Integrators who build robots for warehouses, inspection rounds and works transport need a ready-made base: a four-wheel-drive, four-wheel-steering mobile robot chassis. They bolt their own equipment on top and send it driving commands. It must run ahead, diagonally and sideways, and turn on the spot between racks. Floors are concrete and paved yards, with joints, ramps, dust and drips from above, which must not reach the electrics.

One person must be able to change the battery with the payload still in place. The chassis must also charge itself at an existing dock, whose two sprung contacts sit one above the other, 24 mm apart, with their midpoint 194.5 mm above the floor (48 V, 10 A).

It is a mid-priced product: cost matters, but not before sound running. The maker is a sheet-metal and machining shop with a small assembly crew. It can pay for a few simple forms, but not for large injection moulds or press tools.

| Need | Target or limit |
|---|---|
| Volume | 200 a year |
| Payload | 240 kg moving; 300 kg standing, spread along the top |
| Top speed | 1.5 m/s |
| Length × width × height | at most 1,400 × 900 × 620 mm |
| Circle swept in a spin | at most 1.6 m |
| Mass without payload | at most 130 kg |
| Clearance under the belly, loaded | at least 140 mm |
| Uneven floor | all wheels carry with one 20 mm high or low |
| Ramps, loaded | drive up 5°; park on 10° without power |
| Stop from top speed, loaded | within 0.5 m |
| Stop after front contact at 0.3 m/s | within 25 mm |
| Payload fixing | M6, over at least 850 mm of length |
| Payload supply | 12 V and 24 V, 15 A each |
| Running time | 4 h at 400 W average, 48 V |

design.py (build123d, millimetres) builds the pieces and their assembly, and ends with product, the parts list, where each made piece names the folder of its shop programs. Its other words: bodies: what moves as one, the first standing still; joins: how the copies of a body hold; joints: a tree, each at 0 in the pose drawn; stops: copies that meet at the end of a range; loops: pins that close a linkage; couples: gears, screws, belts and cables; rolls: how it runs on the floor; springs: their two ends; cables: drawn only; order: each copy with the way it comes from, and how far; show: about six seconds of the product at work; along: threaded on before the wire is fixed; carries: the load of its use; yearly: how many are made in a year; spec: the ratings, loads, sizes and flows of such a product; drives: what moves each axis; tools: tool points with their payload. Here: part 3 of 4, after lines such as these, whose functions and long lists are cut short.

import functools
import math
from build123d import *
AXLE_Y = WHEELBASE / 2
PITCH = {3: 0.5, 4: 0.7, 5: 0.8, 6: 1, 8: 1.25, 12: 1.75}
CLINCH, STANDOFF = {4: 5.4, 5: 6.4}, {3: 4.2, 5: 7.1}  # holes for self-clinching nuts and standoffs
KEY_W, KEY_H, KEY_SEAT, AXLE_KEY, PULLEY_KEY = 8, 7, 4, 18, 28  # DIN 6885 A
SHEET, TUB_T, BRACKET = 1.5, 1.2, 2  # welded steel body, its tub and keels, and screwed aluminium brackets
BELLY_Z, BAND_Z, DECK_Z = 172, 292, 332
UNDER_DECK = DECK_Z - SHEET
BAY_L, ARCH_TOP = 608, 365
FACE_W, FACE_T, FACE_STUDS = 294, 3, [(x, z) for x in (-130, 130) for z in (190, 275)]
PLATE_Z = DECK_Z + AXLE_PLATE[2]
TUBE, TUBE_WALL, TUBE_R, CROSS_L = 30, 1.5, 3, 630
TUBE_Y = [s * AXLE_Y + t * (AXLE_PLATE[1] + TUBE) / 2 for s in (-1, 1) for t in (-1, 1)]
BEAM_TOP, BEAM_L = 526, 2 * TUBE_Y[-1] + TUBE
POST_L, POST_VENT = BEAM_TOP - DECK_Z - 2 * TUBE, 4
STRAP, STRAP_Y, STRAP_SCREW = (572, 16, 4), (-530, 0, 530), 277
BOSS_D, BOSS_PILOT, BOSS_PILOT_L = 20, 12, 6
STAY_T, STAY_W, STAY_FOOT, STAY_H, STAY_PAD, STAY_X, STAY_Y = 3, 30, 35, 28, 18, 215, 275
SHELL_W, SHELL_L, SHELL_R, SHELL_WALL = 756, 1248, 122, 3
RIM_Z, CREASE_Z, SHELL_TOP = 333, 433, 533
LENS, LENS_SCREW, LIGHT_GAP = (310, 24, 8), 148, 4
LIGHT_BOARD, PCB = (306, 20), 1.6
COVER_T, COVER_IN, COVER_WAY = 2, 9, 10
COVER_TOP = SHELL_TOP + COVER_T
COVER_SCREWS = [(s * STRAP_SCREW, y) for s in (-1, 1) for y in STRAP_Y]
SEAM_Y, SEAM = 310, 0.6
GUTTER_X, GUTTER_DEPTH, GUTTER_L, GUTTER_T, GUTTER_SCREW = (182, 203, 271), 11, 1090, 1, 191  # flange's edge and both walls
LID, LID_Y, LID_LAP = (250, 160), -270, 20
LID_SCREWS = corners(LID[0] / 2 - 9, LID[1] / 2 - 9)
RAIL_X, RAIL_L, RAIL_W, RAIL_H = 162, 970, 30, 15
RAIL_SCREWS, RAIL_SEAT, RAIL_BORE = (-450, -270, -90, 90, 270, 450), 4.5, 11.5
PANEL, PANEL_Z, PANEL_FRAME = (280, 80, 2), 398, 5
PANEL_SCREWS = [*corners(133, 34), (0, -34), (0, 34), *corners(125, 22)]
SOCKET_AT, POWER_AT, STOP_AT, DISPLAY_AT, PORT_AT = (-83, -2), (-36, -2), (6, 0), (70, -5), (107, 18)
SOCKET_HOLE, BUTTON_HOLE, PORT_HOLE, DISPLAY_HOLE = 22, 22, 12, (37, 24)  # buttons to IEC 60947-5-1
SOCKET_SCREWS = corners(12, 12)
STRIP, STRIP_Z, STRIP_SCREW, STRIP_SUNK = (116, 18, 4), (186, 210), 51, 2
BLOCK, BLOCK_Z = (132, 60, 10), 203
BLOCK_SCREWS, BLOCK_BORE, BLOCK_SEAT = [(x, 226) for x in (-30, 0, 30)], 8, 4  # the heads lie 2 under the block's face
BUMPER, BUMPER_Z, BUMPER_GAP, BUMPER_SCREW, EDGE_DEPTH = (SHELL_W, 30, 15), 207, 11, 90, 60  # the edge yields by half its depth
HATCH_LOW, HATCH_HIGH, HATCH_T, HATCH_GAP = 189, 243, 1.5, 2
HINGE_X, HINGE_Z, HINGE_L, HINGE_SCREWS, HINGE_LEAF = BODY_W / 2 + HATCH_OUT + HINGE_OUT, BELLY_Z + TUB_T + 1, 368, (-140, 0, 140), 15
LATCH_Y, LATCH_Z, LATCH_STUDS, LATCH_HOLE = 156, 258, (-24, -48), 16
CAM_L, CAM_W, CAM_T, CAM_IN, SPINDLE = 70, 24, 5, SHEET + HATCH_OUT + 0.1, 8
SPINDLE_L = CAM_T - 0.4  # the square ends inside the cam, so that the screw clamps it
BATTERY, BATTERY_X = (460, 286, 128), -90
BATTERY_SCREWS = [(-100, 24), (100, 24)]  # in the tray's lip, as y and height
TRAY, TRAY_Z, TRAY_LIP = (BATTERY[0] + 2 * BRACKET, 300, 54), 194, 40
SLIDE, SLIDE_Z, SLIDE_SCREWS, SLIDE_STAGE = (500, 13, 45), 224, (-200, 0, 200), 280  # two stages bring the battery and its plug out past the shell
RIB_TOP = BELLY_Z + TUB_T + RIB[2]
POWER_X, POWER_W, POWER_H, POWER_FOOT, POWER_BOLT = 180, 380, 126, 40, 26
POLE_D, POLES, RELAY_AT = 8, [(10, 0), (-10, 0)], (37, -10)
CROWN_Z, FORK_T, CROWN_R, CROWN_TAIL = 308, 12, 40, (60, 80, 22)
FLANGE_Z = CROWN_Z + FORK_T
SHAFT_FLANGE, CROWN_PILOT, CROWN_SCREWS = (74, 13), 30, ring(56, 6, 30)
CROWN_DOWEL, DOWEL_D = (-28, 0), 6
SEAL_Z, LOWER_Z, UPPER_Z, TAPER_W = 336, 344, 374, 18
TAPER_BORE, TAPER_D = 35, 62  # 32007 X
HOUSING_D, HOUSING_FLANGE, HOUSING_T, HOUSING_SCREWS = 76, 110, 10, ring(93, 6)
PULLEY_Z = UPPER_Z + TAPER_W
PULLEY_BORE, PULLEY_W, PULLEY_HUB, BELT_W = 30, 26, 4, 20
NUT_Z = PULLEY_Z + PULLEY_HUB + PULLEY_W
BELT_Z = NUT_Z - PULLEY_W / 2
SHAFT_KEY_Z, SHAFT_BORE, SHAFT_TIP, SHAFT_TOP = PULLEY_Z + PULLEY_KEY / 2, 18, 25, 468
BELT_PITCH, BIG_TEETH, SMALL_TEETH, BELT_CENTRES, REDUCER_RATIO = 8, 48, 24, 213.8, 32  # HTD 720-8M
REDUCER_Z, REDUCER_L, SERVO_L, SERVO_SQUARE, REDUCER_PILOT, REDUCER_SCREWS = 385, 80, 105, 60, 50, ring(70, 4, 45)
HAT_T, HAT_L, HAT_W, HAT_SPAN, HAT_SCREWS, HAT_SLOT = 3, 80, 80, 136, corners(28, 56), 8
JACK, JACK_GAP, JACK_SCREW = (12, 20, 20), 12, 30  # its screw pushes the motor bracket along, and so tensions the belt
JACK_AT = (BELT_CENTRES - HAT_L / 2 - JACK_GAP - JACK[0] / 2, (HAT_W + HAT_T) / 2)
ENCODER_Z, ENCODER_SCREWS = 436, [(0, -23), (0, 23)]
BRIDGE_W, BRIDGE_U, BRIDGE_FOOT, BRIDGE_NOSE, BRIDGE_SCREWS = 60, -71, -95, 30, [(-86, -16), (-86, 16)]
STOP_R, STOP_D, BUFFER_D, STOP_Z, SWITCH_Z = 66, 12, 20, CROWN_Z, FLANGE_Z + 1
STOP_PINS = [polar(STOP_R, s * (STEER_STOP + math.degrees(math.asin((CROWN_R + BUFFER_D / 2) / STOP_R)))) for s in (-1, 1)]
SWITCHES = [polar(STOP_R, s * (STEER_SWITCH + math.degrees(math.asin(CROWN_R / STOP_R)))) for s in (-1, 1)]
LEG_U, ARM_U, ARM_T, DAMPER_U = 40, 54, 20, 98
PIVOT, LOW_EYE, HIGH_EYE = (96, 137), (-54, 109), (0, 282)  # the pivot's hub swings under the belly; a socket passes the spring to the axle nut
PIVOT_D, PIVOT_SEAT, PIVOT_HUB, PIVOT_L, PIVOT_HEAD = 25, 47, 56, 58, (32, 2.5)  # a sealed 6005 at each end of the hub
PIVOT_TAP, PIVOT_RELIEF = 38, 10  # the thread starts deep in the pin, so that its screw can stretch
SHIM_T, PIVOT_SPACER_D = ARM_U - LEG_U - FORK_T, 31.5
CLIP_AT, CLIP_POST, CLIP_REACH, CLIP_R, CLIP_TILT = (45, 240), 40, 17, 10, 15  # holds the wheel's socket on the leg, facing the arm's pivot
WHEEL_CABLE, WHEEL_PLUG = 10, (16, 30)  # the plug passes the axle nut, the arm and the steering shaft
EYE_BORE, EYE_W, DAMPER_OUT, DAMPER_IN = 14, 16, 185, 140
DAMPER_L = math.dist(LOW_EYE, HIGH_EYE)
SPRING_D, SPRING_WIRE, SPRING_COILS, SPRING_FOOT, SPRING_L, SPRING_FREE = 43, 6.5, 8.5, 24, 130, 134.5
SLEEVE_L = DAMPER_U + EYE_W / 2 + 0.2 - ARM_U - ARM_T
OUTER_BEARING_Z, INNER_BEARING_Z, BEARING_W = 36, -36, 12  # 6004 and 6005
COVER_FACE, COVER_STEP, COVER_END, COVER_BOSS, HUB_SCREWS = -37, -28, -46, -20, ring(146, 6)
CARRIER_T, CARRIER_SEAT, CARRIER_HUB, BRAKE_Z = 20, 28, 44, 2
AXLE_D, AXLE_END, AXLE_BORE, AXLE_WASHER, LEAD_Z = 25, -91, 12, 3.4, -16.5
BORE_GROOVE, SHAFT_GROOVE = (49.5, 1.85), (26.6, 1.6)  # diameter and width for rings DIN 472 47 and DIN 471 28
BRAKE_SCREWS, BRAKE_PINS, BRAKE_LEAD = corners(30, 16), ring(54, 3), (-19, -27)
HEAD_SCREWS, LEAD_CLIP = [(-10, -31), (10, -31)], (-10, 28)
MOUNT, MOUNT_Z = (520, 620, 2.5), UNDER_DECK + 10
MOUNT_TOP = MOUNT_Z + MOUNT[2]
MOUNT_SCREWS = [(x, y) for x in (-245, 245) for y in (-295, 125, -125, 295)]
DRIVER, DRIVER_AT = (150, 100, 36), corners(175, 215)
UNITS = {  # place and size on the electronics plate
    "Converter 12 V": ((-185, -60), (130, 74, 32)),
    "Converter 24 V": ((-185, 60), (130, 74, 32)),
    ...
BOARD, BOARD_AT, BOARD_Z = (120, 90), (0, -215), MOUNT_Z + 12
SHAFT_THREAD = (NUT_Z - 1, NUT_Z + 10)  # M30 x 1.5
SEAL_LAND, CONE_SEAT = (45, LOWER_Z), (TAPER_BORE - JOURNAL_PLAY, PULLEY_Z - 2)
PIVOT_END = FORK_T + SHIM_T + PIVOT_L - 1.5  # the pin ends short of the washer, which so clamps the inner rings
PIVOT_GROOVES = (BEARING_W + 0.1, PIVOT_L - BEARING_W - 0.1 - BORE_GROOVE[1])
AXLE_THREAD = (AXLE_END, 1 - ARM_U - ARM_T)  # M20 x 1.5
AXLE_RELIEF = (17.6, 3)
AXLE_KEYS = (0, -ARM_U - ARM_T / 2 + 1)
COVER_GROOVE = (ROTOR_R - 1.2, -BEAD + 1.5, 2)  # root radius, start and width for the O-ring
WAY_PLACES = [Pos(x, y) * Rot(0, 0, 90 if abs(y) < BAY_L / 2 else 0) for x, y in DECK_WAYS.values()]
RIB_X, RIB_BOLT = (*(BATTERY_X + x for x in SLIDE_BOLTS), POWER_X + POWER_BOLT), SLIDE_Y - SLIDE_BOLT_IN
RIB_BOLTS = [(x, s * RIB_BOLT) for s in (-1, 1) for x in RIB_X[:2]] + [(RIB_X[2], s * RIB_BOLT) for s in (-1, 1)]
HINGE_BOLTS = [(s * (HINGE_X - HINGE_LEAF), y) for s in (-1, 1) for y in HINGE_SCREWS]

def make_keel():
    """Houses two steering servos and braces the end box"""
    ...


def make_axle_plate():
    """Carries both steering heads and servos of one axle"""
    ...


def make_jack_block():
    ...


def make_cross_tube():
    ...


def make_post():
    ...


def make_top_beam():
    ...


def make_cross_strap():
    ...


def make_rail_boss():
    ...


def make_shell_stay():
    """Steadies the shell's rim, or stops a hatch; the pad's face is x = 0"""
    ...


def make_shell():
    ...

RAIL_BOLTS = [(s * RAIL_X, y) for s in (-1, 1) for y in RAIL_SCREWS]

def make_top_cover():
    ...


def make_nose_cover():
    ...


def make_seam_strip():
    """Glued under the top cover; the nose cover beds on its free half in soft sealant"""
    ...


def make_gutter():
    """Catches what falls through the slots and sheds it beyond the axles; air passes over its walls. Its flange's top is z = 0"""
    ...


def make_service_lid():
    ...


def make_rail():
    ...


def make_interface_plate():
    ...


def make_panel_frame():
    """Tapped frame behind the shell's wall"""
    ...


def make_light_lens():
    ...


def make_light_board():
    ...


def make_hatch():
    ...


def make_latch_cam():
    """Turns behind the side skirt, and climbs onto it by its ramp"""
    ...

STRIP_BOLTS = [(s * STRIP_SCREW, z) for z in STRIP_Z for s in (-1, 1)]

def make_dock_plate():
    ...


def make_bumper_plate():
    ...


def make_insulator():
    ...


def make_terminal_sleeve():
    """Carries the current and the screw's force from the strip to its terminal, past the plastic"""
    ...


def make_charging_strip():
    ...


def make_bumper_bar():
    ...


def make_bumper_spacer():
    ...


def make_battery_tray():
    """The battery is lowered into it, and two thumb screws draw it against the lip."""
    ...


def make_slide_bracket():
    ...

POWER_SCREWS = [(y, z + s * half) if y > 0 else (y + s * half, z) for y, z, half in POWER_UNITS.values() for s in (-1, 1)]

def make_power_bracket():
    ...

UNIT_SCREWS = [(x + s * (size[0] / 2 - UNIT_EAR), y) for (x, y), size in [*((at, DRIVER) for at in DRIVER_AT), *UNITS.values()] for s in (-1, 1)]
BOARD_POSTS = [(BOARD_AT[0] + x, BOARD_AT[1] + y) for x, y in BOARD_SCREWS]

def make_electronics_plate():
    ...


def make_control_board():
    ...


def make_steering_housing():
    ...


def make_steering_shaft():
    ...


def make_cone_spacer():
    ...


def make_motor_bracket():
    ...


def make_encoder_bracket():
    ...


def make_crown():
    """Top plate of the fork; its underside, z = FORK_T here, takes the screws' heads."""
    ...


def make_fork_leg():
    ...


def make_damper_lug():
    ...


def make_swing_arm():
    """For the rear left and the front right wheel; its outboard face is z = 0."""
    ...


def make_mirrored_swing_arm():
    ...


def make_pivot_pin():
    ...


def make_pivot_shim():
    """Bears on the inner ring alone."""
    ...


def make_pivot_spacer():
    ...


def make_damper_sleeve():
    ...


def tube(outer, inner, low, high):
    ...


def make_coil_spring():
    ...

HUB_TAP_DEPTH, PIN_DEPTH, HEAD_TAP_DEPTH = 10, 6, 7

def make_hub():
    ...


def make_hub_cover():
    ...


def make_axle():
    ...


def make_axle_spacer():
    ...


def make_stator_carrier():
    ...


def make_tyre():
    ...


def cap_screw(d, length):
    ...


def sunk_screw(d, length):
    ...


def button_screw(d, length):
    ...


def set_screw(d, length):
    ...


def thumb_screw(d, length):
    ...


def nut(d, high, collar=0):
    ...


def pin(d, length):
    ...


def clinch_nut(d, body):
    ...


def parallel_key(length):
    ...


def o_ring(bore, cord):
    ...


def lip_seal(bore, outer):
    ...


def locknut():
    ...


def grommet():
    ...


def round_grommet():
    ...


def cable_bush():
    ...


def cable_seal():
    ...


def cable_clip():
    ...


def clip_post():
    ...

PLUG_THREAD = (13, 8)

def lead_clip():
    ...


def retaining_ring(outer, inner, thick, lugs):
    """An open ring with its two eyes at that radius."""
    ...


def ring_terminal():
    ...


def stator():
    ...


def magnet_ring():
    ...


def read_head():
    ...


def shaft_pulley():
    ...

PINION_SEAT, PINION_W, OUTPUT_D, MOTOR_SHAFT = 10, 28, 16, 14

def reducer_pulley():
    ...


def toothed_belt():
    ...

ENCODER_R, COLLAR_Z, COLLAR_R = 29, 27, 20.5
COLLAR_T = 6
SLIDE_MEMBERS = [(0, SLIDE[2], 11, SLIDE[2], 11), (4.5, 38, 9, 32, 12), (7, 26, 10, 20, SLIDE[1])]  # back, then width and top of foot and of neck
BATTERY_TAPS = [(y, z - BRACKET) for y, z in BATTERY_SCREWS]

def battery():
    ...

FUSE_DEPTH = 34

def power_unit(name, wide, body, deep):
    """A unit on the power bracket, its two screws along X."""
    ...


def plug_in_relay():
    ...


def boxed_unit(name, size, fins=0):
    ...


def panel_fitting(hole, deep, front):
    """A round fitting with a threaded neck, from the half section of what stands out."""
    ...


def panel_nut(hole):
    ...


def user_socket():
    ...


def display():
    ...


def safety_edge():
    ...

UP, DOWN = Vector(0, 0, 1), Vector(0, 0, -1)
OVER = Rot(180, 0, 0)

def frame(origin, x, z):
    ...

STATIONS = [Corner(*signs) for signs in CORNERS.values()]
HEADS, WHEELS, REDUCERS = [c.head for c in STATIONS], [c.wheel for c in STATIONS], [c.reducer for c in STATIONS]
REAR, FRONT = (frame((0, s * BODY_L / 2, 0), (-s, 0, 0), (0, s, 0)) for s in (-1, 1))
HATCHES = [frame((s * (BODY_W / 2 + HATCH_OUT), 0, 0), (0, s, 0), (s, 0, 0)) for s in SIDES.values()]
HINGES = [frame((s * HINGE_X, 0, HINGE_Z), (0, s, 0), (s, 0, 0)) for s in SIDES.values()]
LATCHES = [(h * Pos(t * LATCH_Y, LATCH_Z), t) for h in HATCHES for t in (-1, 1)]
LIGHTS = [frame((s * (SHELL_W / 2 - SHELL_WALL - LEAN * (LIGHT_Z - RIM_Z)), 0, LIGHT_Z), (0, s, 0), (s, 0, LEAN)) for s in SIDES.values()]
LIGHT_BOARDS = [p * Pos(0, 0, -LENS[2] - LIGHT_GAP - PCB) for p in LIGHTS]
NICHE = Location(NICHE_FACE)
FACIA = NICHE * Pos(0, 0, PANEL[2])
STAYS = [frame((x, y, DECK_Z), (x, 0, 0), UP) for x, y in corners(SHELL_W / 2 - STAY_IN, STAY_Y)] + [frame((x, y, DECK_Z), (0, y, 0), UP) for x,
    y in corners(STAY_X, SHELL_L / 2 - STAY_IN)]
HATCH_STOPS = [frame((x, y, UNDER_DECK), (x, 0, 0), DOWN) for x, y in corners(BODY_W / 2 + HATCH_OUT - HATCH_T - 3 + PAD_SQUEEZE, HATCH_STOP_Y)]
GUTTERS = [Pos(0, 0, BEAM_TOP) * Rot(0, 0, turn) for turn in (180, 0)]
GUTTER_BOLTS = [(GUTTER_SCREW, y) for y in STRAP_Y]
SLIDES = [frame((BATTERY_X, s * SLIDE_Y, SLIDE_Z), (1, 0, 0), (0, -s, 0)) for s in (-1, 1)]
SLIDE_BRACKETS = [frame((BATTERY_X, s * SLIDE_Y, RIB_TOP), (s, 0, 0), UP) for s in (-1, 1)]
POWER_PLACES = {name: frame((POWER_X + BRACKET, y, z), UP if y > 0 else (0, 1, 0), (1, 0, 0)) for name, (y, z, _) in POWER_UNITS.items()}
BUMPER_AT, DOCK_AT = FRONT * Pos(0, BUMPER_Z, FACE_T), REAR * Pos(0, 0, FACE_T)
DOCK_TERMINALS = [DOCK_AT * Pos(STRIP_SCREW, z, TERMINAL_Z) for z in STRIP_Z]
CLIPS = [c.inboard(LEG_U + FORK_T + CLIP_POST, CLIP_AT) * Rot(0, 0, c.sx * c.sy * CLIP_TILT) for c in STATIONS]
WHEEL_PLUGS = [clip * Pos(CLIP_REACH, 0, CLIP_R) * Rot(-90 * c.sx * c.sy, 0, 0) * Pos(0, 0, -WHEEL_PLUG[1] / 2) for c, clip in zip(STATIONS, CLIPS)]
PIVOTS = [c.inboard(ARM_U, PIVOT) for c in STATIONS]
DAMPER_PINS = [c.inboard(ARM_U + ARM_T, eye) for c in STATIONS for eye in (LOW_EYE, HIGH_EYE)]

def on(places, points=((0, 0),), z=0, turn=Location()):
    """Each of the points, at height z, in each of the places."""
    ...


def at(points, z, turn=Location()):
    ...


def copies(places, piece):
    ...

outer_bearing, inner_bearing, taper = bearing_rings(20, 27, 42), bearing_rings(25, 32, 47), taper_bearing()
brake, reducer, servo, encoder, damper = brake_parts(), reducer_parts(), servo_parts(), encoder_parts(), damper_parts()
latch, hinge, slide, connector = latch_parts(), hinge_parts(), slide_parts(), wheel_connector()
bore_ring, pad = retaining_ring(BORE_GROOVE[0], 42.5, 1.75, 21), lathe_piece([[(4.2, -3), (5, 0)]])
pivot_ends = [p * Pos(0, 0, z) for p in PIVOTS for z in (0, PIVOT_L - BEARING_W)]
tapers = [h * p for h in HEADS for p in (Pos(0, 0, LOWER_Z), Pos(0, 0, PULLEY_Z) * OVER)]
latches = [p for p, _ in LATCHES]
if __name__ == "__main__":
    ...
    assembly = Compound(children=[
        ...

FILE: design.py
        *copies([frame((0, s * BAY_L / 2, BELLY_Z), (s, 0, 0), UP) for s in (-1, 1)], make_keel()),  # Keel
        *copies(at([(0, -AXLE_Y), (0, AXLE_Y)], DECK_Z), make_axle_plate()),  # Axle plate
        *copies(on(HEADS, [JACK_AT], PLATE_Z + JACK[2] / 2), make_jack_block()),  # Jack block
        *copies([frame((0, y, DECK_Z + TUBE / 2), UP, (1, 0, 0)) for y in TUBE_Y], make_cross_tube()),  # Cross tube
        *copies(at([(s * RAIL_X, y) for s in (-1, 1) for y in TUBE_Y], DECK_Z + TUBE + POST_L / 2), make_post()),  # Post
        *copies([frame((s * RAIL_X, 0, BEAM_TOP - TUBE / 2), UP, (0, 1, 0)) for s in (-1, 1)], make_top_beam()),  # Top beam
        *copies(at([(0, y) for y in STRAP_Y], BEAM_TOP), make_cross_strap()),  # Cross strap
        *copies(at(RAIL_BOLTS, BEAM_TOP), make_rail_boss()),  # Rail boss
        *copies(STAYS, make_shell_stay()),  # Shell stay
        *copies(HATCH_STOPS, make_shell_stay()),  # Hatch stop
        *copies(on(HEADS, STOP_PINS, STOP_Z), pin(STOP_D, PLATE_Z - STOP_Z)),  # Stop pin
        *copies(on(HEADS, STOP_PINS, STOP_Z), tube(BUFFER_D, STOP_D - 0.4, 0, 20)),  # Stop buffer
        *copies(on(STAYS + HATCH_STOPS, z=STAY_PAD, turn=Rot(0, -90, 0)), pad),  # Stay pad
        *copies(on(WAY_PLACES, z=UNDER_DECK), grommet()),  # Grommet
        *copies(at(MOUNT_SCREWS, UNDER_DECK), tube(STANDOFF[5], 5, 0, 10)),  # Plate standoff

        *copies(HEADS, make_steering_housing()),  # Steering housing
        *copies(on(HEADS, HOUSING_SCREWS, PLATE_Z + HOUSING_T), cap_screw(8, 20)),  # Housing screw
        *copies(tapers, taper[1]),  # Steering bearing cup
        *copies(tapers, taper[0]),  # Steering bearing cone
        *copies(on(HEADS, z=SEAL_Z), lip_seal(SEAL_LAND[0], TAPER_D)),  # Steering seal
        *copies(HEADS, make_steering_shaft()),  # Steering shaft
        *copies(HEADS, make_cone_spacer()),  # Cone spacer
        *copies(on(HEADS, [(PULLEY_BORE / 2 - KEY_SEAT, 0)], SHAFT_KEY_Z), parallel_key(PULLEY_KEY)),  # Pulley key
        *copies(on(HEADS, z=PULLEY_Z + PULLEY_HUB), shaft_pulley()),  # Shaft pulley
        *copies(on(HEADS, z=NUT_Z), locknut()),  # Locknut
        *copies(on(HEADS, z=SHAFT_TOP), cable_bush()),  # Cable bush
        *copies(on(HEADS, z=BELT_Z), toothed_belt()),  # Steering belt
        *copies(on(HEADS, [(BELT_CENTRES, 0)], PLATE_Z), make_motor_bracket()),  # Motor bracket
        *copies(on(HEADS, [(BELT_CENTRES - HAT_L / 2 - JACK_SCREW, JACK_AT[1])], PLATE_Z + JACK[2] / 2, Rot(0, -90, 0)), cap_screw(6, JACK_SCREW)),  # Jack screw with thread lock
        *copies(on(REDUCERS, HAT_SCREWS, PLATE_Z + HAT_T - REDUCER_Z), tube(12, 6.4, 0, 1.6)),  # Bracket washer
        *copies(on(REDUCERS, HAT_SCREWS, PLATE_Z + HAT_T + 1.6 - REDUCER_Z), cap_screw(6, 12)),  # Bracket screw with thread lock
        *copies(REDUCERS, reducer[0]),  # Reducer case
        *copies(REDUCERS, reducer[1]),  # Reducer output
        *copies(REDUCERS, reducer[2]),  # Reducer sun
        *copies(on(REDUCERS, REDUCER_SCREWS, HAT_T), cap_screw(5, 12)),  # Reducer screw with thread lock
        *copies([c.servo for c in STATIONS], servo[0]),  # Steering motor
        *copies([c.servo for c in STATIONS], servo[1]),  # Steering rotor
        *copies(on(REDUCERS, REDUCER_SCREWS, -REDUCER_L - 6, OVER), cap_screw(5, 12)),  # Motor screw
        *copies(on(REDUCERS, z=PINION_SEAT), reducer_pulley()),  # Reducer pulley
        *copies(on(REDUCERS, z=PINION_SEAT + PINION_W), tube(22, 6.6, 0, 2)),  # Pulley washer
        *copies(on(REDUCERS, z=PINION_SEAT + PINION_W + 2), cap_screw(6, 16)),  # Pulley screw with thread lock
        *copies(on(HEADS, z=PLATE_Z), make_encoder_bracket()),  # Encoder bracket
        *copies(on(HEADS, BRIDGE_SCREWS, PLATE_Z + BRACKET), cap_screw(5, 10)),  # Encoder bracket screw with thread lock
        *copies(on(HEADS, z=ENCODER_Z), encoder[0]),  # Steering encoder
        *copies(on(HEADS, z=ENCODER_Z), encoder[1]),  # Steering encoder rotor
        *copies(on(HEADS, ENCODER_SCREWS, ENCODER_Z - BRACKET, OVER), cap_screw(3, 8)),  # Encoder screw with thread lock
        *copies(on(HEADS, [(COLLAR_R, 0)], ENCODER_Z + COLLAR_Z, Rot(0, 90, 0)), set_screw(4, 8)),  # Encoder set screw
        *copies(on(HEADS, SWITCHES, SWITCH_Z), pin(8, 40)),  # Limit switch
        *copies(on(HEADS, SWITCHES, PLATE_Z), nut(8, 4)),  # Switch nut

        *copies(on(HEADS, z=FLANGE_Z, turn=OVER), make_crown()),  # Crown
        *copies([c.plate(LEG_U + FORK_T / 2) for c in STATIONS], make_fork_leg()),  # Fork leg
        *copies([c.plate(ARM_U + ARM_T - FORK_T / 2) for c in STATIONS], make_damper_lug()),  # Damper lug
        *copies(on(HEADS, [CROWN_DOWEL], FLANGE_Z - 7), pin(DOWEL_D, 20)),  # Crown dowel
        *copies(on(HEADS, CROWN_SCREWS, CROWN_Z, OVER), sunk_screw(8, 25)),  # Crown screw
        *copies([c.arm for c in STATIONS if c.sx == c.sy], make_swing_arm()),  # Swing arm
        *copies([c.arm for c in STATIONS if c.sx != c.sy], make_mirrored_swing_arm()),  # Mirrored swing arm
        *copies(on(PIVOTS, z=LEG_U - ARM_U), make_pivot_pin()),  # Pivot pin
        *copies(on(PIVOTS, z=-SHIM_T), make_pivot_shim()),  # Pivot shim
        *copies(pivot_ends, inner_bearing[0]),  # Pivot bearing inner ring
        *copies(pivot_ends, inner_bearing[1]),  # Pivot bearing outer ring
        *copies([p * Pos(0, 0, z + 0.05) for p in PIVOTS for z in PIVOT_GROOVES], bore_ring),  # Pivot retaining ring
        *copies(PIVOTS, make_pivot_spacer()),  # Pivot spacer
        *copies(on(PIVOTS, z=PIVOT_L), tube(30, 13, 0, 6)),  # Pivot washer
        *copies(on(PIVOTS, z=PIVOT_L + 6), cap_screw(12, 40)),  # Pivot screw
        *copies(on(CLIPS, z=-CLIP_POST), clip_post()),  # Clip post
        *copies(CLIPS, cable_clip()),  # Cable clip
        *copies(on(CLIPS, z=2), button_screw(5, 8)),  # Clip screw
        *copies(WHEEL_PLUGS, connector[0]),  # Wheel plug
        *copies(WHEEL_PLUGS, connector[1]),  # Wheel socket
        *copies([c.damper for c in STATIONS], damper[0]),  # Damper body
        *copies([c.rod for c in STATIONS], damper[1]),  # Damper rod
        *copies(on([c.rod for c in STATIONS], z=SPRING_FOOT), make_coil_spring()),  # Coil spring
        *copies(on([c.rod for c in STATIONS], z=SPRING_FOOT + SPRING_L), tube(44, 28, 0, COLLAR_T)),  # Spring collar
        *copies(DAMPER_PINS, make_damper_sleeve()),  # Damper sleeve
        *copies(on(DAMPER_PINS, z=SLEEVE_L), tube(21, 8.4, 0, 4)),  # Damper washer
        *copies(on(DAMPER_PINS, z=SLEEVE_L + 4), cap_screw(8, 50)),  # Damper screw

        *copies(WHEELS, make_axle()),  # Axle
        *copies([w * Pos(d / 2 - KEY_SEAT, 0, z) for w in WHEELS for d, z in zip((CARRIER_SEAT, AXLE_D), AXLE_KEYS)], parallel_key(AXLE_KEY)),  # Axle key
        *copies(WHEELS, make_axle_spacer()),  # Axle spacer
        *copies(on(WHEELS, z=-ARM_U - ARM_T, turn=OVER), tube(39, 21.4, 0, AXLE_WASHER)),  # Axle washer
        *copies(on(WHEELS, z=-ARM_U - ARM_T - AXLE_WASHER, turn=OVER), nut(20, 10)),  # Axle nut
        *copies(on(WHEELS, z=AXLE_END), cable_seal()),  # Axle cable seal
        *copies(WHEELS, make_stator_carrier()),  # Stator carrier
        *copies(on(WHEELS, z=CARRIER_T / 2), retaining_ring(32, SHAFT_GROOVE[0], 1.5, 16)),  # Carrier retaining ring
        *copies(WHEELS, stator()),  # Wheel stator
        *copies(WHEELS, brake[0]),  # Brake field
        *copies(on(WHEELS, BRAKE_SCREWS, -CARRIER_T / 2, OVER), cap_screw(5, 20)),  # Brake screw
        *copies(WHEELS, read_head()),  # Encoder head
        *copies(on(WHEELS, HEAD_SCREWS, -CARRIER_T / 2 - 4, OVER), cap_screw(3, 8)),  # Head screw
        *copies(on(WHEELS, [LEAD_CLIP], -CARRIER_T / 2), lead_clip()),  # Lead clip
        *copies(on(WHEELS, [LEAD_CLIP], -CARRIER_T / 2 - 4, OVER), cap_screw(3, 8)),  # Lead clip screw
        *copies(on(WHEELS, z=OUTER_BEARING_Z), outer_bearing[0]),  # Hub bearing inner ring
        *copies(on(WHEELS, z=OUTER_BEARING_Z), outer_bearing[1]),  # Hub bearing outer ring
        *copies(on(WHEELS, z=INNER_BEARING_Z), inner_bearing[0]),  # Cover bearing inner ring
        *copies(on(WHEELS, z=INNER_BEARING_Z), inner_bearing[1]),  # Cover bearing outer ring
        *copies(WHEELS, make_hub()),  # Hub
        *copies(WHEELS, magnet_ring()),  # Magnet ring
        *copies(WHEELS, brake[1]),  # Brake disc
        *copies(on(WHEELS, BRAKE_PINS, OUTER_BEARING_Z + PIN_DEPTH - 11.5), pin(5, 12)),  # Brake pin
        *copies(WHEELS, make_hub_cover()),  # Hub cover
        *copies(on(WHEELS, z=INNER_BEARING_Z + BEARING_W), bore_ring),  # Bearing retaining ring
        *copies(WHEELS, tube(66, 58.06, COVER_STEP, COVER_BOSS)),  # Encoder ring
        *copies(on(WHEELS, z=COVER_GROOVE[1] + COVER_GROOVE[2] / 2), o_ring(135, 1.5)),  # Cover O-ring
        *copies(on(WHEELS, z=COVER_END), lip_seal(30, 42)),  # Axle seal
        *copies(on(WHEELS, HUB_SCREWS, COVER_FACE, OVER), sunk_screw(4, 12)),  # Hub screw
        *copies(WHEELS, make_tyre()),  # Tyre

        Pos(0, 0, MOUNT_Z) * make_electronics_plate(),  # Electronics plate-1
        *copies(at(MOUNT_SCREWS, MOUNT_TOP), cap_screw(5, 12)),  # Plate screw with thread lock
        *copies(at(DRIVER_AT, MOUNT_TOP), boxed_unit("Driver", DRIVER, 7)),  # Driver
        Pos(*UNITS["Converter 12 V"][0], MOUNT_TOP) * boxed_unit("Converter 12 V", UNITS["Converter 12 V"][1], 11),  # Converter 12 V-1
        Pos(*UNITS["Converter 24 V"][0], MOUNT_TOP) * boxed_unit("Converter 24 V", UNITS["Converter 24 V"][1], 11),  # Converter 24 V-1
        Pos(*UNITS["Logic converter"][0], MOUNT_TOP) * boxed_unit("Logic converter", UNITS["Logic converter"][1]),  # Logic converter-1
        Pos(*UNITS["Safety controller"][0], MOUNT_TOP) * boxed_unit("Safety controller", UNITS["Safety controller"][1]),  # Safety controller-1
        Pos(*UNITS["Contactor"][0], MOUNT_TOP) * boxed_unit("Contactor", UNITS["Contactor"][1]),  # Contactor-1
        Pos(*UNITS["Charge relay"][0], MOUNT_TOP) * boxed_unit("Charge relay", UNITS["Charge relay"][1]),  # Charge relay-1
        Pos(*UNITS["Brake chopper"][0], MOUNT_TOP) * boxed_unit("Brake chopper", UNITS["Brake chopper"][1], 7),  # Brake chopper-1
        Pos(*UNITS["Receiver"][0], MOUNT_TOP) * boxed_unit("Receiver", UNITS["Receiver"][1]),  # Receiver-1
        *copies(at(UNIT_SCREWS, MOUNT_Z, OVER), clinch_nut(4, 7.9)),  # Unit nut
        *copies(at(UNIT_SCREWS, MOUNT_TOP + 3), cap_screw(4, 8)),  # Unit screw with nylon patch
        *copies(at(BOARD_POSTS, MOUNT_Z), tube(STANDOFF[3], 3, 0, 12)),  # Board standoff
        Pos(*BOARD_AT, BOARD_Z) * make_control_board(),  # Control board-1
        *copies(at(BOARD_POSTS, BOARD_Z + PCB), cap_screw(3, 8)),  # Board screw

        *copies(SLIDE_BRACKETS, make_slide_bracket()),  # Slide bracket
        *copies(SLIDES, slide[0]),  # Slide rail
        *copies(SLIDES, slide[1]),  # Slide middle member
        *copies(SLIDES, slide[2]),  # Slide runner
        *copies(on(SLIDES, [(x, 0) for x in SLIDE_SCREWS], -BRACKET, OVER), button_screw(4, 6)),  # Slide screw with thread lock
        *copies(on(SLIDES, [(x, 0) for x in SLIDE_SCREWS], SLIDE[1] + BRACKET), button_screw(4, 6)),  # Tray screw with thread lock
        Pos(BATTERY_X, 0, TRAY_Z) * make_battery_tray(),  # Battery tray-1
        Pos(BATTERY_X, 0, TRAY_Z + BRACKET) * battery(),  # Battery-1
        *copies([frame((BATTERY_X - TRAY[0] / 2, y, TRAY_Z + z), UP, (-1, 0, 0)) for y, z in BATTERY_SCREWS], thumb_screw(5, 10)),  # Battery thumb screw
        Pos(POWER_X, 0, RIB_TOP) * make_power_bracket(),  # Power bracket-1
        POWER_PLACES["Battery socket"] * power_unit("Battery socket", 32, 56, 28),  # Battery socket-1
        *copies(on([POWER_PLACES["Battery socket"]], POLES, -6), pin(POLE_D, 36)),  # Socket contact
        POWER_PLACES["Main fuse"] * power_unit("Main fuse", 36, 68, 34),  # Main fuse-1
        POWER_PLACES["Main switch"] * power_unit("Main switch", 60, 60, 42),  # Main switch-1
        POWER_PLACES["Release switch"] * power_unit("Release switch", 30, 40, 36),  # Release switch-1
        POWER_PLACES["Fuse block"] * power_unit("Fuse block", 112, 112, FUSE_DEPTH),  # Fuse block-1
        POWER_PLACES["Fuse block"] * Pos(*RELAY_AT, FUSE_DEPTH) * plug_in_relay(),  # Logic relay-1
        *copies([frame((POWER_X, y, z), UP, (-1, 0, 0)) for y, z in POWER_SCREWS], clinch_nut(4, 7.9)),  # Power nut
        *copies([frame((POWER_X + BRACKET + 4, y, z), UP, (1, 0, 0)) for y, z in POWER_SCREWS], cap_screw(4, 8)),  # Power screw
        *copies(at(RIB_BOLTS, RIB_TOP + BRACKET), clinch_nut(5, 8.7)),  # Floor nut
        *copies(at(RIB_BOLTS, RIB_TOP - SHEET, OVER) + at(HINGE_BOLTS, BELLY_Z, OVER), button_screw(5, 8)),  # Floor screw with thread lock

        *copies(on(HATCHES, z=-HATCH_T), make_hatch()),  # Hatch
        *copies(HINGES, hinge[0]),  # Hinge floor leaf
        *copies(HINGES, hinge[1]),  # Hinge hatch leaf
        *copies(latches, latch[0]),  # Latch body
        *copies(latches, latch[1]),  # Latch handle
        *copies(on(latches, [(0, y) for y in LATCH_STUDS], -HATCH_T, OVER), nut(4, 3.2, 1.8)),  # Latch nut
        *copies([p * Pos(0, 0, -CAM_IN - CAM_T) * Rot(0, 0, 90 - 90 * t) for p, t in LATCHES], make_latch_cam()),  # Latch cam
        *copies(on(latches, z=-CAM_IN - CAM_T, turn=OVER), tube(12, 6.4, 0, 1.6)),  # Cam washer
        *copies(on(latches, z=-CAM_IN - CAM_T - 1.6, turn=OVER), button_screw(5, 8)),  # Cam screw with thread lock

        REAR * make_dock_plate(),  # Dock plate-1
        FRONT * make_bumper_plate(),  # Bumper plate-1
        FRONT * Pos(0, BUMPER_Z) * round_grommet(),  # Bumper grommet-1
        *copies(on([REAR, FRONT], FACE_STUDS, FACE_T, OVER), pin(5, 12)),  # Face stud
        *copies(on([REAR, FRONT], FACE_STUDS, -SHEET, OVER), nut(5, 4.7, 1.5)),  # Face nut
        DOCK_AT * make_insulator(),  # Insulator-1
        *copies(on([DOCK_AT], BLOCK_SCREWS, BLOCK_SEAT), cap_screw(4, 16)),  # Insulator screw
        *copies(on([REAR], BLOCK_SCREWS, 0, OVER), nut(4, 3.2, 1.8)),  # Insulator nut
        *copies(on([DOCK_AT], [(0, z) for z in STRIP_Z], BLOCK[2] - STRIP_SUNK), make_charging_strip()),  # Charging strip
        *copies(on([DOCK_AT], STRIP_BOLTS, BLOCK[2] - STRIP_SUNK + STRIP[2]), sunk_screw(4, 25)),  # Strip screw
        *copies(on([DOCK_AT], STRIP_BOLTS[1::2]), make_terminal_sleeve()),  # Terminal sleeve
        *copies(DOCK_TERMINALS, ring_terminal()),  # Ring terminal
        *copies(on([DOCK_AT], STRIP_BOLTS[::2], 0, OVER) + on(DOCK_TERMINALS, z=-1, turn=OVER), nut(4, 3.2, 1.8)),  # Strip nut
        *copies(on([BUMPER_AT], [(-BUMPER_SCREW, 0), (BUMPER_SCREW, 0)]), make_bumper_spacer()),  # Bumper spacer
        BUMPER_AT * Pos(0, 0, BUMPER_GAP) * make_bumper_bar(),  # Bumper bar-1
        BUMPER_AT * Pos(0, 0, BUMPER_GAP + BUMPER[2]) * safety_edge(),  # Safety edge-1
        *copies(on([BUMPER_AT], [(-BUMPER_SCREW, 0), (BUMPER_SCREW, 0)], -FACE_T, OVER), cap_screw(6, 25)),  # Bumper screw

        *copies(GUTTERS, make_gutter()),  # Gutter
        *copies(on(GUTTERS, GUTTER_BOLTS, -GUTTER_T, OVER), clinch_nut(4, 7.9)),  # Gutter nut
        *copies(on(GUTTERS, GUTTER_BOLTS, STRAP[2]), sunk_screw(4, 8)),  # Gutter screw with thread lock
        Location() * make_shell(),  # Shell-1
        NICHE * make_interface_plate(),  # Interface plate-1
        NICHE * Pos(0, 0, -SHELL_WALL - PANEL_FRAME) * make_panel_frame(),  # Panel frame-1
        *copies(on([FACIA], PANEL_SCREWS), button_screw(3, 10)),  # Panel screw
        FACIA * Pos(*SOCKET_AT) * user_socket(),  # User socket-1

        *copies(on([FACIA * Pos(*SOCKET_AT)], SOCKET_SCREWS, 2.5), button_screw(3, 10)),  # Socket screw
        *copies(on([NICHE * Pos(*SOCKET_AT)], SOCKET_SCREWS, 0, OVER), nut(3, 2.4)),  # Socket nut
        FACIA * Pos(*POWER_AT) * panel_fitting(BUTTON_HOLE, 34, [(14, 0), (14, 4), (12.5, 6), (11, 6), (11, 8)]),  # Power button-1
        FACIA * Pos(*STOP_AT) * panel_fitting(BUTTON_HOLE, 42, [(14.5, 0), (14.5, 7), (10, 7), (10, 12), (16, 13), (16, 20), (13, 23), (7, 24.5)]),  # Stop button-1
        *copies(on([NICHE], [POWER_AT, STOP_AT]), panel_nut(BUTTON_HOLE)),  # Button nut
        FACIA * Pos(*DISPLAY_AT) * display(),  # Battery display-1
        FACIA * Pos(*PORT_AT) * panel_fitting(PORT_HOLE, 20, [(9, 0), (9, 3), (7, 3), (7, 10)]),  # CAN socket-1
        NICHE * Pos(*PORT_AT) * panel_nut(PORT_HOLE),  # CAN socket nut-1
        *copies(LIGHTS, make_light_lens()),  # Light lens
        *copies(on(LIGHTS, [(-LENS_SCREW, 0), (LENS_SCREW, 0)], -LENS[2] - LIGHT_GAP), tube(6, 3.2, 0, LIGHT_GAP)),  # Light spacer
        *copies(LIGHT_BOARDS, make_light_board()),  # Light board
        *copies(on(LIGHT_BOARDS, [(-LENS_SCREW, 0), (LENS_SCREW, 0)], 0, OVER), button_screw(3, 12)),  # Light screw
        *copies(at(COVER_SCREWS, SHELL_TOP - SHELL_WALL), tube(7, 4.3, 0, SHELL_WALL)),  # Cover spacer
        Pos(0, 0, SHELL_TOP) * make_top_cover(),  # Top cover-1
        Pos(0, 0, SHELL_TOP) * make_nose_cover(),  # Nose cover-1
        Pos(0, SEAM_Y, SHELL_TOP) * make_seam_strip(),  # Seam strip-1
        *copies(at(COVER_SCREWS, COVER_TOP), button_screw(4, 10)),  # Cover screw
        Pos(0, LID_Y, COVER_TOP) * make_service_lid(),  # Service lid-1
        *copies(on([Pos(0, LID_Y)], LID_SCREWS, COVER_TOP + COVER_T), button_screw(4, 6)),  # Lid screw with nylon patch
        *copies(on([Pos(0, LID_Y)], LID_SCREWS, SHELL_TOP, OVER), clinch_nut(4, 7.9)),  # Lid nut
        *copies(at([(-RAIL_X, 0), (RAIL_X, 0)], COVER_TOP, Rot(0, 0, 90)), make_rail()),  # Rail
        *copies(at(RAIL_BOLTS, COVER_TOP + RAIL_SEAT), button_screw(6, 20)),  # Rail screw
    ])


# ---------------------------------------------------------------- pieces

STEEL, FORK_STEEL, SHAFT_STEEL = "mild steel S235", "structural steel S355", "alloy steel 42CrMo4"
ALUMINIUM, SHEET_ALUMINIUM = "aluminium 6061-T6", "aluminium 5052-H32"
BLACK, WHITE, ZINC = "#2b2b2d paint", "#f2f2f0 paint", "zinc steel"


def made(names, material, finish, **more):
    return {name: {"folder": name.lower().replace(" ", "_"), "material": material, "finish": finish, **more} for name in names.split(", ")}


def bought(names, what, **more):
    return {name: {"bought": what, **more} for name in names.split(", ")}


def unit(names, what, grams, finish="steel", material="steel", **more):
    return bought(names, what, grams=grams, finish=finish, material=material, **more)


def thread(d, points, start, end, pitch=None, male=False):
    return [{"male": male, "d": d, "pitch": pitch or PITCH[d], "from": [x, y, start], "to": [x, y, end]} for x, y in points]


AXIS = [(0, 0)]
SERVO = "48 V 200 W servo motor with encoder, 0.64 N m, 3000 rpm, 60 mm flange"
REDUCER = f"planetary reducer, size 60, {REDUCER_RATIO}:1, output shaft {OUTPUT_D} on heavy bearings for 1500 N radial"
HUB_MOTOR = "frameless outer-rotor servo motor 48 V 600 W, 24 N m, with Hall sensors"
BRAKE = "spring-applied three-disc power-off brake 24 V, 32 N m"
WHEEL_ENCODER = "magnetic ring encoder, 4096 lines"
ABSOLUTE_ENCODER = "hollow-shaft absolute encoder, 14 bit, bore 25"
DAMPER = f"hydraulic damper {DAMPER_OUT} x {DAMPER_OUT - DAMPER_IN} with bushed eyes and threaded body"
TAPER = "tapered roller bearing 32007 X"
BALL_SLIDE = f"three-member over-travel ball-bearing slide 45 x {SLIDE[0]}, {2 * SLIDE_STAGE} travel, with lock-in catch"
WHEEL_CONNECTOR = "of a sealed, keyed hub-motor connector, 3 x 25 A and 14 signal poles, moulded on its lead"
BLIND_SOCKET = "blind-mate battery socket 120 A with two sprung poles and signal pins"
LATCH = "lockable swing-handle latch with detent"
HINGE = "aluminium piano hinge with captive nuts"

# Screws and nuts that clamp metal alone take thread lock, whether or not their names say so.
PIECES = {
    **made("Deck, Bay tub, Floor rib, Side skirt, End panel, Keel, Axle plate, Jack block, Cross tube, Post, Top beam, Cross strap, Shell stay", STEEL, BLACK),
    **made("Hatch stop", STEEL, BLACK, folder="shell_stay"),
    **made("Dock plate, Bumper plate, Gutter, Seam strip", SHEET_ALUMINIUM, BLACK),
    **made("Rail boss", STEEL, BLACK, threads=thread(6, AXIS, SHELL_TOP - BEAM_TOP, -BOSS_PILOT_L)),
    **made("Motor bracket, Latch cam, Pivot shim", STEEL, ZINC),
    **made("Crown, Fork leg, Damper lug", FORK_STEEL, BLACK),
    **made("Swing arm, Mirrored swing arm", "aluminium 7075-T6", BLACK),
    **made("Steering housing, Stator carrier", ALUMINIUM, "aluminium"),
    **made("Hub cover, Bumper bar, Bumper spacer", ALUMINIUM, "#232325 paint"),
    **made("Hub", "aluminium A356", "#232325 paint"),
    **made("Steering shaft, Axle, Pivot pin", SHAFT_STEEL, ZINC),
    **made("Cone spacer, Pivot spacer", "steel C45", "blackened steel"),
    **made("Damper sleeve, Axle spacer", SHAFT_STEEL, "nickel"),
    **made("Coil spring", "spring steel", "black paint"),
    **made("Tyre", "rubber NR", "black rubber"),
    **made("Shell", "ASA", "#f2f2f0 plastic"),
    **made("Top cover, Nose cover, Service lid, Hatch", SHEET_ALUMINIUM, WHITE),
    **made("Interface plate", SHEET_ALUMINIUM, "#dcdcdc paint"),
    **made("Panel frame, Electronics plate, Encoder bracket, Battery tray, Slide bracket, Power bracket", SHEET_ALUMINIUM, "aluminium"),
    **made("Rail", "aluminium 6063-T6", "aluminium"),
    **made("Light lens", "acrylic", "#38e6e6 plastic"),
    **made("Insulator", "acetal (POM)", "black plastic"),
    **made("Charging strip, Terminal sleeve", "brass C360", "brass"),
    **made("Control board, Light board", "FR4", "green plastic"),

    **bought("Housing screw", "ISO4762 M8x20"),
    **bought("Damper screw", "ISO4762 M8x50"),
    **bought("Pivot screw", "ISO4762 M12x40"),
    **bought("Bracket screw with thread lock", "ISO4762 M6x12"),
    **bought("Pulley screw with thread lock", "ISO4762 M6x16"),
    **bought("Bumper screw", "ISO4762 M6x25"),
    **bought("Jack screw with thread lock", "ISO4762 M6x30"),
    **bought("Reducer screw with thread lock, Motor screw, Plate screw with thread lock", "ISO4762 M5x12"),
    **bought("Encoder bracket screw with thread lock", "ISO4762 M5x10"),
    **bought("Brake screw", "ISO4762 M5x20"),
    **bought("Unit screw with nylon patch, Power screw", "ISO4762 M4x8"),
    **bought("Insulator screw", "ISO4762 M4x16", finish="blackened steel"),
    **bought("Encoder screw with thread lock, Head screw, Lead clip screw, Board screw", "ISO4762 M3x8"),
    **bought("Crown screw", "ISO10642 M8x25"),
    **bought("Hub screw", "ISO10642 M4x12"),
    **bought("Cover screw", "ISO7380 M4x10", finish=WHITE),
    **bought("Lid screw with nylon patch", "ISO7380 M4x6", finish=WHITE),
    **bought("Strip screw", "ISO10642 M4x25"),
    **bought("Gutter screw with thread lock", "ISO10642 M4x8"),
    **bought("Rail screw", "ISO7380 M6x20"),
    **bought("Slide screw with thread lock, Tray screw with thread lock", "ISO7380 M4x6"),
    **bought("Clip screw, Floor screw with thread lock, Cam screw with thread lock", "ISO7380 M5x8"),
    **bought("Panel screw, Socket screw", "ISO7380 M3x10"),
    **bought("Light screw", "ISO7380 M3x12"),
    **bought("Encoder set screw", "ISO4026 M4x8"),
    **bought("Axle nut", "ISO4035 M20x1.5"),
    **bought("Switch nut", "ISO4035 M8x1"),
    **bought("Face nut", "ISO7040 M5"),
    **bought("Latch nut, Insulator nut, Strip nut", "ISO10511 M4"),
    **bought("Socket nut", "ISO4032 M3"),
    **bought("Bracket washer, Cam washer", "ISO7089 M6"),
    **bought("Stop pin", "ISO2338 12x32", finish=BLACK),
    **bought("Crown dowel", "ISO2338 6x20"),
    **bought("Brake pin", "ISO2338 5x12"),
    **bought("Floor nut", "CLINCH M5"),
    **bought("Power nut, Lid nut, Unit nut, Gutter nut", "CLINCH M4"),
    **bought("Face stud", "STUD M5x12", finish=BLACK),
    **bought("Plate standoff", "STANDOFF M5x10"),
    **bought("Board standoff", "STANDOFF M3x12"),
    **bought("Stay pad", "FOOT 10x3"),
    **bought("Cover O-ring", "ORING 135x1.5"),
    **bought("Hub bearing inner ring, Hub bearing outer ring", "BEARING 6004"),
    **bought("Cover bearing inner ring, Cover bearing outer ring, Pivot bearing inner ring, Pivot bearing outer ring", "BEARING 6005"),
    **unit("Pulley washer", "wide washer DIN 440, 6.6 x 22 x 2", 5),
    **unit("Pivot washer", "heavy washer DIN 7349, 13 x 30 x 6, hardened 300 HV", 27),
    **unit("Axle washer", "hardened wedge-lock washer pair M20, 21.4 x 39 x 3.4", 20),
    **unit("Battery thumb screw", "knurled thumb screw DIN 464 M5 x 10", 15, ZINC, threads=thread(5, AXIS, 0, -10, male=True)),
    **unit("Damper washer", "heavy washer DIN 7349, 8.4 x 21 x 4", 9),
    **unit("Carrier retaining ring", "retaining ring DIN 471, 28 x 1.5", 3, "blackened steel", "spring steel", flexible=True),
    **unit("Bearing retaining ring, Pivot retaining ring", "retaining ring DIN 472, 47 x 1.75", 7, "blackened steel", "spring steel", flexible=True),
    **unit("Cover spacer", "steel spacer 4.3 x 7 x 3", 0.6),
    **unit("Ring terminal", "crimp ring terminal M4 for 2.5 mm2", 1, "copper", "copper"),
    **unit("Cable clip", "cushioned P-clip 16 mm", 8, ZINC),
    **unit("Clip post", f"hexagon standoff M5 x {CLIP_POST}, male and female", 17, ZINC,
           threads=thread(5, AXIS, 0, -10, male=True) + thread(5, AXIS, CLIP_POST, CLIP_POST - 10)),
    **unit("Lead clip", "screw-down wire clip, 12 x 3", 0.5, "white plastic", "PA6-GF30"),
    **unit("Wheel plug", f"plug {WHEEL_CONNECTOR}", 12, "black plastic", "PBT-GF30", threads=thread(PLUG_THREAD[0], AXIS, 0, PLUG_THREAD[1], 1, True)),
    **unit("Wheel socket", f"socket {WHEEL_CONNECTOR}", 12, "black plastic", "PBT-GF30", threads=thread(PLUG_THREAD[0], AXIS, 0, PLUG_THREAD[1] + 1, 1)),
    **unit("Axle cable seal", f"push-in seal for a {WHEEL_CABLE} mm cable in a {AXLE_BORE} mm bore", 1, "black rubber", "rubber EPDM"),
    **unit("Axle key", f"parallel key DIN 6885 A 8 x 7 x {AXLE_KEY}", 7),
    **unit("Pulley key", f"parallel key DIN 6885 A 8 x 7 x {PULLEY_KEY}", 12),
    **unit("Locknut", "bearing locknut KM6, self-locking", 45, threads=thread(PULLEY_BORE, AXIS, 0, 7, 1.5)),
    **unit("Steering bearing cone", TAPER, 145),
    **unit("Steering bearing cup", TAPER, 80),
    **unit("Steering seal", "rotary shaft seal 45 x 62 x 7", 16, "black rubber", "rubber NBR"),
    **unit("Axle seal", "rotary shaft seal 30 x 42 x 7", 8, "black rubber", "rubber NBR"),
    **unit("Stop buffer", "rubber buffer sleeve 20 x 20 for a 12 mm pin", 5, "black rubber", "rubber NR"),
    **unit("Grommet", "oval cable grommet 90 x 15", 6, "black rubber", "rubber EPDM"),
    **unit("Bumper grommet", "cable grommet for an 8 mm hole", 0.4, "black rubber", "rubber EPDM"),
    **unit("Cable bush", "slit push-in cable bush for an 18 mm bore", 3, "black rubber", "rubber EPDM"),
    **unit("Light spacer", "nylon spacer 3.2 x 6 x 4", 0.1, "white plastic", "PA6"),
    **unit("Shaft pulley", "toothed pulley HTD 48-8M-20, bore 30 with keyway", 480, "aluminium", "aluminium"),
    **unit("Reducer pulley", "flanged toothed pulley HTD 24-8M-20, bore 16 with keyway", 190, "aluminium", "aluminium"),
    **unit("Steering belt", "toothed belt HTD 720-8M-20, 8 mm pitch", 80, "black rubber", "rubber CR"),
    **unit("Reducer case", REDUCER, 780, threads=thread(5, REDUCER_SCREWS, 0, -12) + thread(5, REDUCER_SCREWS, -REDUCER_L, 12 - REDUCER_L)),
    **unit("Reducer output", REDUCER, 470, threads=thread(6, AXIS, PINION_SEAT + PINION_W - 1, PINION_SEAT + PINION_W - 17)),
    **unit("Reducer sun", REDUCER, 80),
    **unit("Steering motor", SERVO, 750, "black paint", "aluminium"),
    **unit("Steering rotor", SERVO, 300),
    **unit("Steering encoder", ABSOLUTE_ENCODER, 90, "dark grey paint", "aluminium", threads=thread(3, ENCODER_SCREWS, 0, 8)),
    **unit("Steering encoder rotor", ABSOLUTE_ENCODER, 50, "aluminium", "aluminium",
           threads=[{"male": False, "d": 4, "pitch": PITCH[4], "from": [COLLAR_R, 0, COLLAR_Z], "to": [SHAFT_TIP / 2, 0, COLLAR_Z]}]),
    **unit("Limit switch", "inductive limit switch M8 x 1, 24 V", 15, "nickel", "brass", threads=thread(8, AXIS, 40, 0, 1, True)),
    **unit("Damper body", DAMPER, 190, "black paint", "aluminium", threads=thread(28, AXIS, 12, 45, 1.5, True)),
    **unit("Damper rod", DAMPER, 150, "chrome"),
    **unit("Spring collar", "spring preload collar M28 x 1.5 for the damper", 15, "black paint", "aluminium", threads=thread(28, AXIS, 0, COLLAR_T, 1.5)),
    **unit("Wheel stator", HUB_MOTOR, 2100, "copper"),
    **unit("Magnet ring", HUB_MOTOR, 780),
    **unit("Brake field", BRAKE, 790, threads=thread(5, BRAKE_SCREWS, BRAKE_Z, BRAKE_Z + 11)),
    **unit("Brake disc", BRAKE, 250),
    **unit("Encoder head", WHEEL_ENCODER, 6, "green plastic", "PBT-GF30"),
    **unit("Encoder ring", WHEEL_ENCODER, 15, "dark grey paint"),
    **unit("Driver", "two-axis servo driver 48 V, wheel 20 A and 45 A peak, steering 7 A and 15 A peak, with CAN, ramped quick-stop and safe-torque-off inputs, "
                     "and a brake output with forced release", 550, "black paint", "aluminium"),
    **unit("Safety controller", "safety controller 12 V for a two-channel stop button and a safety edge, with instant and delayed outputs, feedback loop "
                                "and timed override", 200, "#e0c020 plastic", "PC V0"),
    **unit("Logic converter", "DC converter 48 V to 12 V 2.5 A, current-limited", 70, "aluminium", "aluminium"),
    **unit("Logic relay", "plug-in relay 60 V 40 A, coil 48 V", 40, "black plastic", "PBT-GF30 V0"),
    **unit("Release switch", "two-pole rotary switch 60 V 6 A, DRIVE and PUSH", 50, "dark grey plastic", "PBT-GF30 V0"),
    **unit("Converter 12 V", "DC converter 48 V to 12 V 15 A", 450, "aluminium", "aluminium"),
    **unit("Converter 24 V", "DC converter 48 V to 24 V 15 A", 500, "aluminium", "aluminium"),
    **unit("Fuse block", "fuse block 58 V 100 A with three buses, relay socket and negative bar", 420, "black plastic", "PBT-GF30 V0"),
    **unit("Contactor", "DC contactor 48 V 100 A with precharge and mirror contact, coil 12 V", 350, "dark grey plastic", "PBT-GF30 V0"),
    **unit("Charge relay", "relay 60 V 20 A with blocking diode and signal contact, coil 48 V", 70, "black plastic", "PBT-GF30 V0"),
    **unit("Brake chopper", "brake chopper 56 V with 200 W resistor", 300, "aluminium", "aluminium"),
    **unit("Receiver", "2.4 GHz remote-control receiver, SBUS", 25, "black plastic", "ABS"),
    **unit("Battery", "lithium-ion battery 48 V 40 Ah with protection board and thermistor", 18000, "#2a4a8a paint",
           threads=[{"male": False, "d": 5, "pitch": PITCH[5], "from": [-BATTERY[0] / 2, y, z], "to": [10 - BATTERY[0] / 2, y, z]} for y, z in BATTERY_TAPS]),
    **unit("Battery socket", BLIND_SOCKET, 80, "dark grey plastic", "PC V0"),
    **unit("Socket contact", BLIND_SOCKET, 15, "brass", "brass"),
    **unit("Main fuse", "bolt-down fuse 58 V 80 A in its holder", 110, "black plastic", "PBT-GF30 V0"),
    **unit("Main switch", "battery isolator switch 48 V 200 A", 220, "#c0281e plastic", "PBT-GF30 V0"),
    **unit("Slide rail", BALL_SLIDE, 270, ZINC, threads=thread(4, [(x, 0) for x in SLIDE_SCREWS], 0, SLIDE_MEMBERS[1][0])),
    **unit("Slide middle member", BALL_SLIDE, 230, ZINC),
    **unit("Slide runner", BALL_SLIDE, 150, ZINC, threads=thread(4, [(x, 0) for x in SLIDE_SCREWS], SLIDE[1], SLIDE_MEMBERS[2][0])),
    **unit("Hinge floor leaf", HINGE, 70, WHITE, "aluminium 5052-H32",
           threads=[{"male": False, "d": 5, "pitch": PITCH[5], "from": [x, -1, -HINGE_LEAF], "to": [x, 4, -HINGE_LEAF]} for x in HINGE_SCREWS]),
    **unit("Hinge hatch leaf", HINGE, 40, WHITE, "aluminium 5052-H32"),
    **unit("Latch body", LATCH, 50, "#b9b9b9 paint", "zinc", threads=thread(4, [(0, y) for y in LATCH_STUDS], 0, -8, male=True)),
    **unit("Latch handle", LATCH, 40, "#b9b9b9 paint", "zinc", threads=thread(5, AXIS, -CAM_IN - SPINDLE_L, 9 - CAM_IN - CAM_T)),
    **unit("Safety edge", "safety edge 30 x 60 on an adhesive base, normally closed, sensitive to its ends, trips within 5 mm and yields 30 mm", 650, "black rubber", "rubber EPDM"),
    **unit("User socket", "flanged circular socket, size 20, 7 poles, 15 A", 35, "#6d6d70 paint", "zinc"),
    **unit("Power button", "latching push button 22 mm, 60 V 2 A, with 12 V lamp", 30, "#a9d3d0 plastic", "PC", threads=thread(BUTTON_HOLE, AXIS, 0, -12, 1, True)),
    **unit("Stop button", "emergency stop button 22 mm, two normally closed contacts", 45, "#d8231f plastic", "PC",
           threads=thread(BUTTON_HOLE, AXIS, 0, -12, 1, True)),
    **unit("Button nut", "panel nut M22 x 1", 4, "nickel", "brass", threads=thread(BUTTON_HOLE, AXIS, 0, -3, 1)),
    **unit("Battery display", "snap-in battery gauge 48 V", 25, "#1c1c1e plastic", "ABS"),
    **unit("CAN socket", "M12 panel socket, 5 poles, with cap", 18, "#6d6d70 paint", "brass", threads=thread(PORT_HOLE, AXIS, 0, -12, 1, True)),
    **unit("CAN socket nut", "panel nut M12 x 1", 2, "nickel", "brass", threads=thread(PORT_HOLE, AXIS, 0, -3, 1)),
}
PIECES["Steering shaft"]["threads"] = thread(PULLEY_BORE, AXIS, *SHAFT_THREAD, 1.5, True)
PIECES["Axle"]["threads"] = thread(20, AXIS, AXLE_END, AXLE_THREAD[1] - AXLE_RELIEF[1], 1.5, True)
PIECES["Pivot pin"]["threads"] = thread(12, AXIS, PIVOT_END - PIVOT_RELIEF, PIVOT_END - PIVOT_TAP)

# ---------------------------------------------------------------- bodies, joints and drives

EACH = {"Stop pin": 2, "Stop buffer": 2, "Housing screw": 6, "Steering bearing cup": 2, "Steering bearing cone": 2, "Bracket washer": 4,
        "Bracket screw with thread lock": 4, "Reducer screw with thread lock": 4, "Motor screw": 4, "Encoder bracket screw with thread lock": 2,
        "Encoder screw with thread lock": 2, "Limit switch": 2, "Switch nut": 2, "Crown screw": 6, "Damper sleeve": 2, "Damper washer": 2,
        "Pivot bearing inner ring": 2, "Pivot bearing outer ring": 2, "Pivot retaining ring": 2, "Gutter nut": 3,
        "Damper screw": 2, "Axle key": 2, "Brake screw": 4, "Head screw": 2, "Brake pin": 3, "Hub screw": 6, "Latch nut": 2, "Slide screw with thread lock": 3,
        "Tray screw with thread lock": 3, "Face stud": 4, "Face nut": 4, "Light spacer": 2, "Light screw": 2}  # copies at each station, latch or side


ARMS = ["Swing arm-1", "Mirrored swing arm-1", "Mirrored swing arm-2", "Swing arm-2"]


def of(k, names):
    """The copies of these pieces at station k."""
    return [f"{name}-{k * EACH.get(name, 1) + i + 1}" for name in names.split(", ") for i in range(EACH.get(name, 1))]


def one(k, name, i=0):
    return of(k, name)[i]


def every(name, count, first=1):
    return [f"{name}-{i}" for i in range(first, first + count)]


def joined(how, *pairs):
    return [[a, b, how] for many, b in pairs for a in ([many] if isinstance(many, str) else many)]


def arm_angle(length):
    """How far the swing arm has risen when the damper has that length."""
    a, b = math.dist(PIVOT, LOW_EYE), math.dist(PIVOT, HIGH_EYE)
    opening = lambda c: math.degrees(math.acos((a * a + b * b - c * c) / (2 * a * b)))
    return round(opening(DAMPER_L) - opening(length), 1)


bodies, joints, stops, loops, couples, springs, drives = {"frame": ["Deck-1"]}, [], [], [], [], [], []
joins = joined("weld", ("Bay tub-1", "Deck-1"), (every("Side skirt", 4), "Deck-1"), (every("Side skirt", 4), "Bay tub-1"), (every("End panel", 2), "Deck-1"),
               (every("Keel", 2), "Deck-1"), (every("Floor rib", len(RIB_X)), "Bay tub-1"), (every("Hatch stop", 4), "Deck-1"),
               (every("Keel", 2), "Bay tub-1"), (every("Axle plate", 2), "Deck-1"), (every("Cross tube", 4), "Deck-1"), (every("Shell stay", 8), "Deck-1"),
               *((one(k, "End panel"), one(k, "Keel")) for k in range(2)), *((every("Cross tube", 2, 2 * k + 1), one(k, "Axle plate")) for k in range(2)),
               *((one(k, "Post"), one(k % 4, "Cross tube")) for k in range(8)),
               *((every("Post", 4, 4 * k + 1) + every("Cross strap", 3) + every("Rail boss", 6, 6 * k + 1), one(k, "Top beam")) for k in range(2)),
               *((one(k, "Hinge hatch leaf"), one(k, "Hatch")) for k in range(2)))
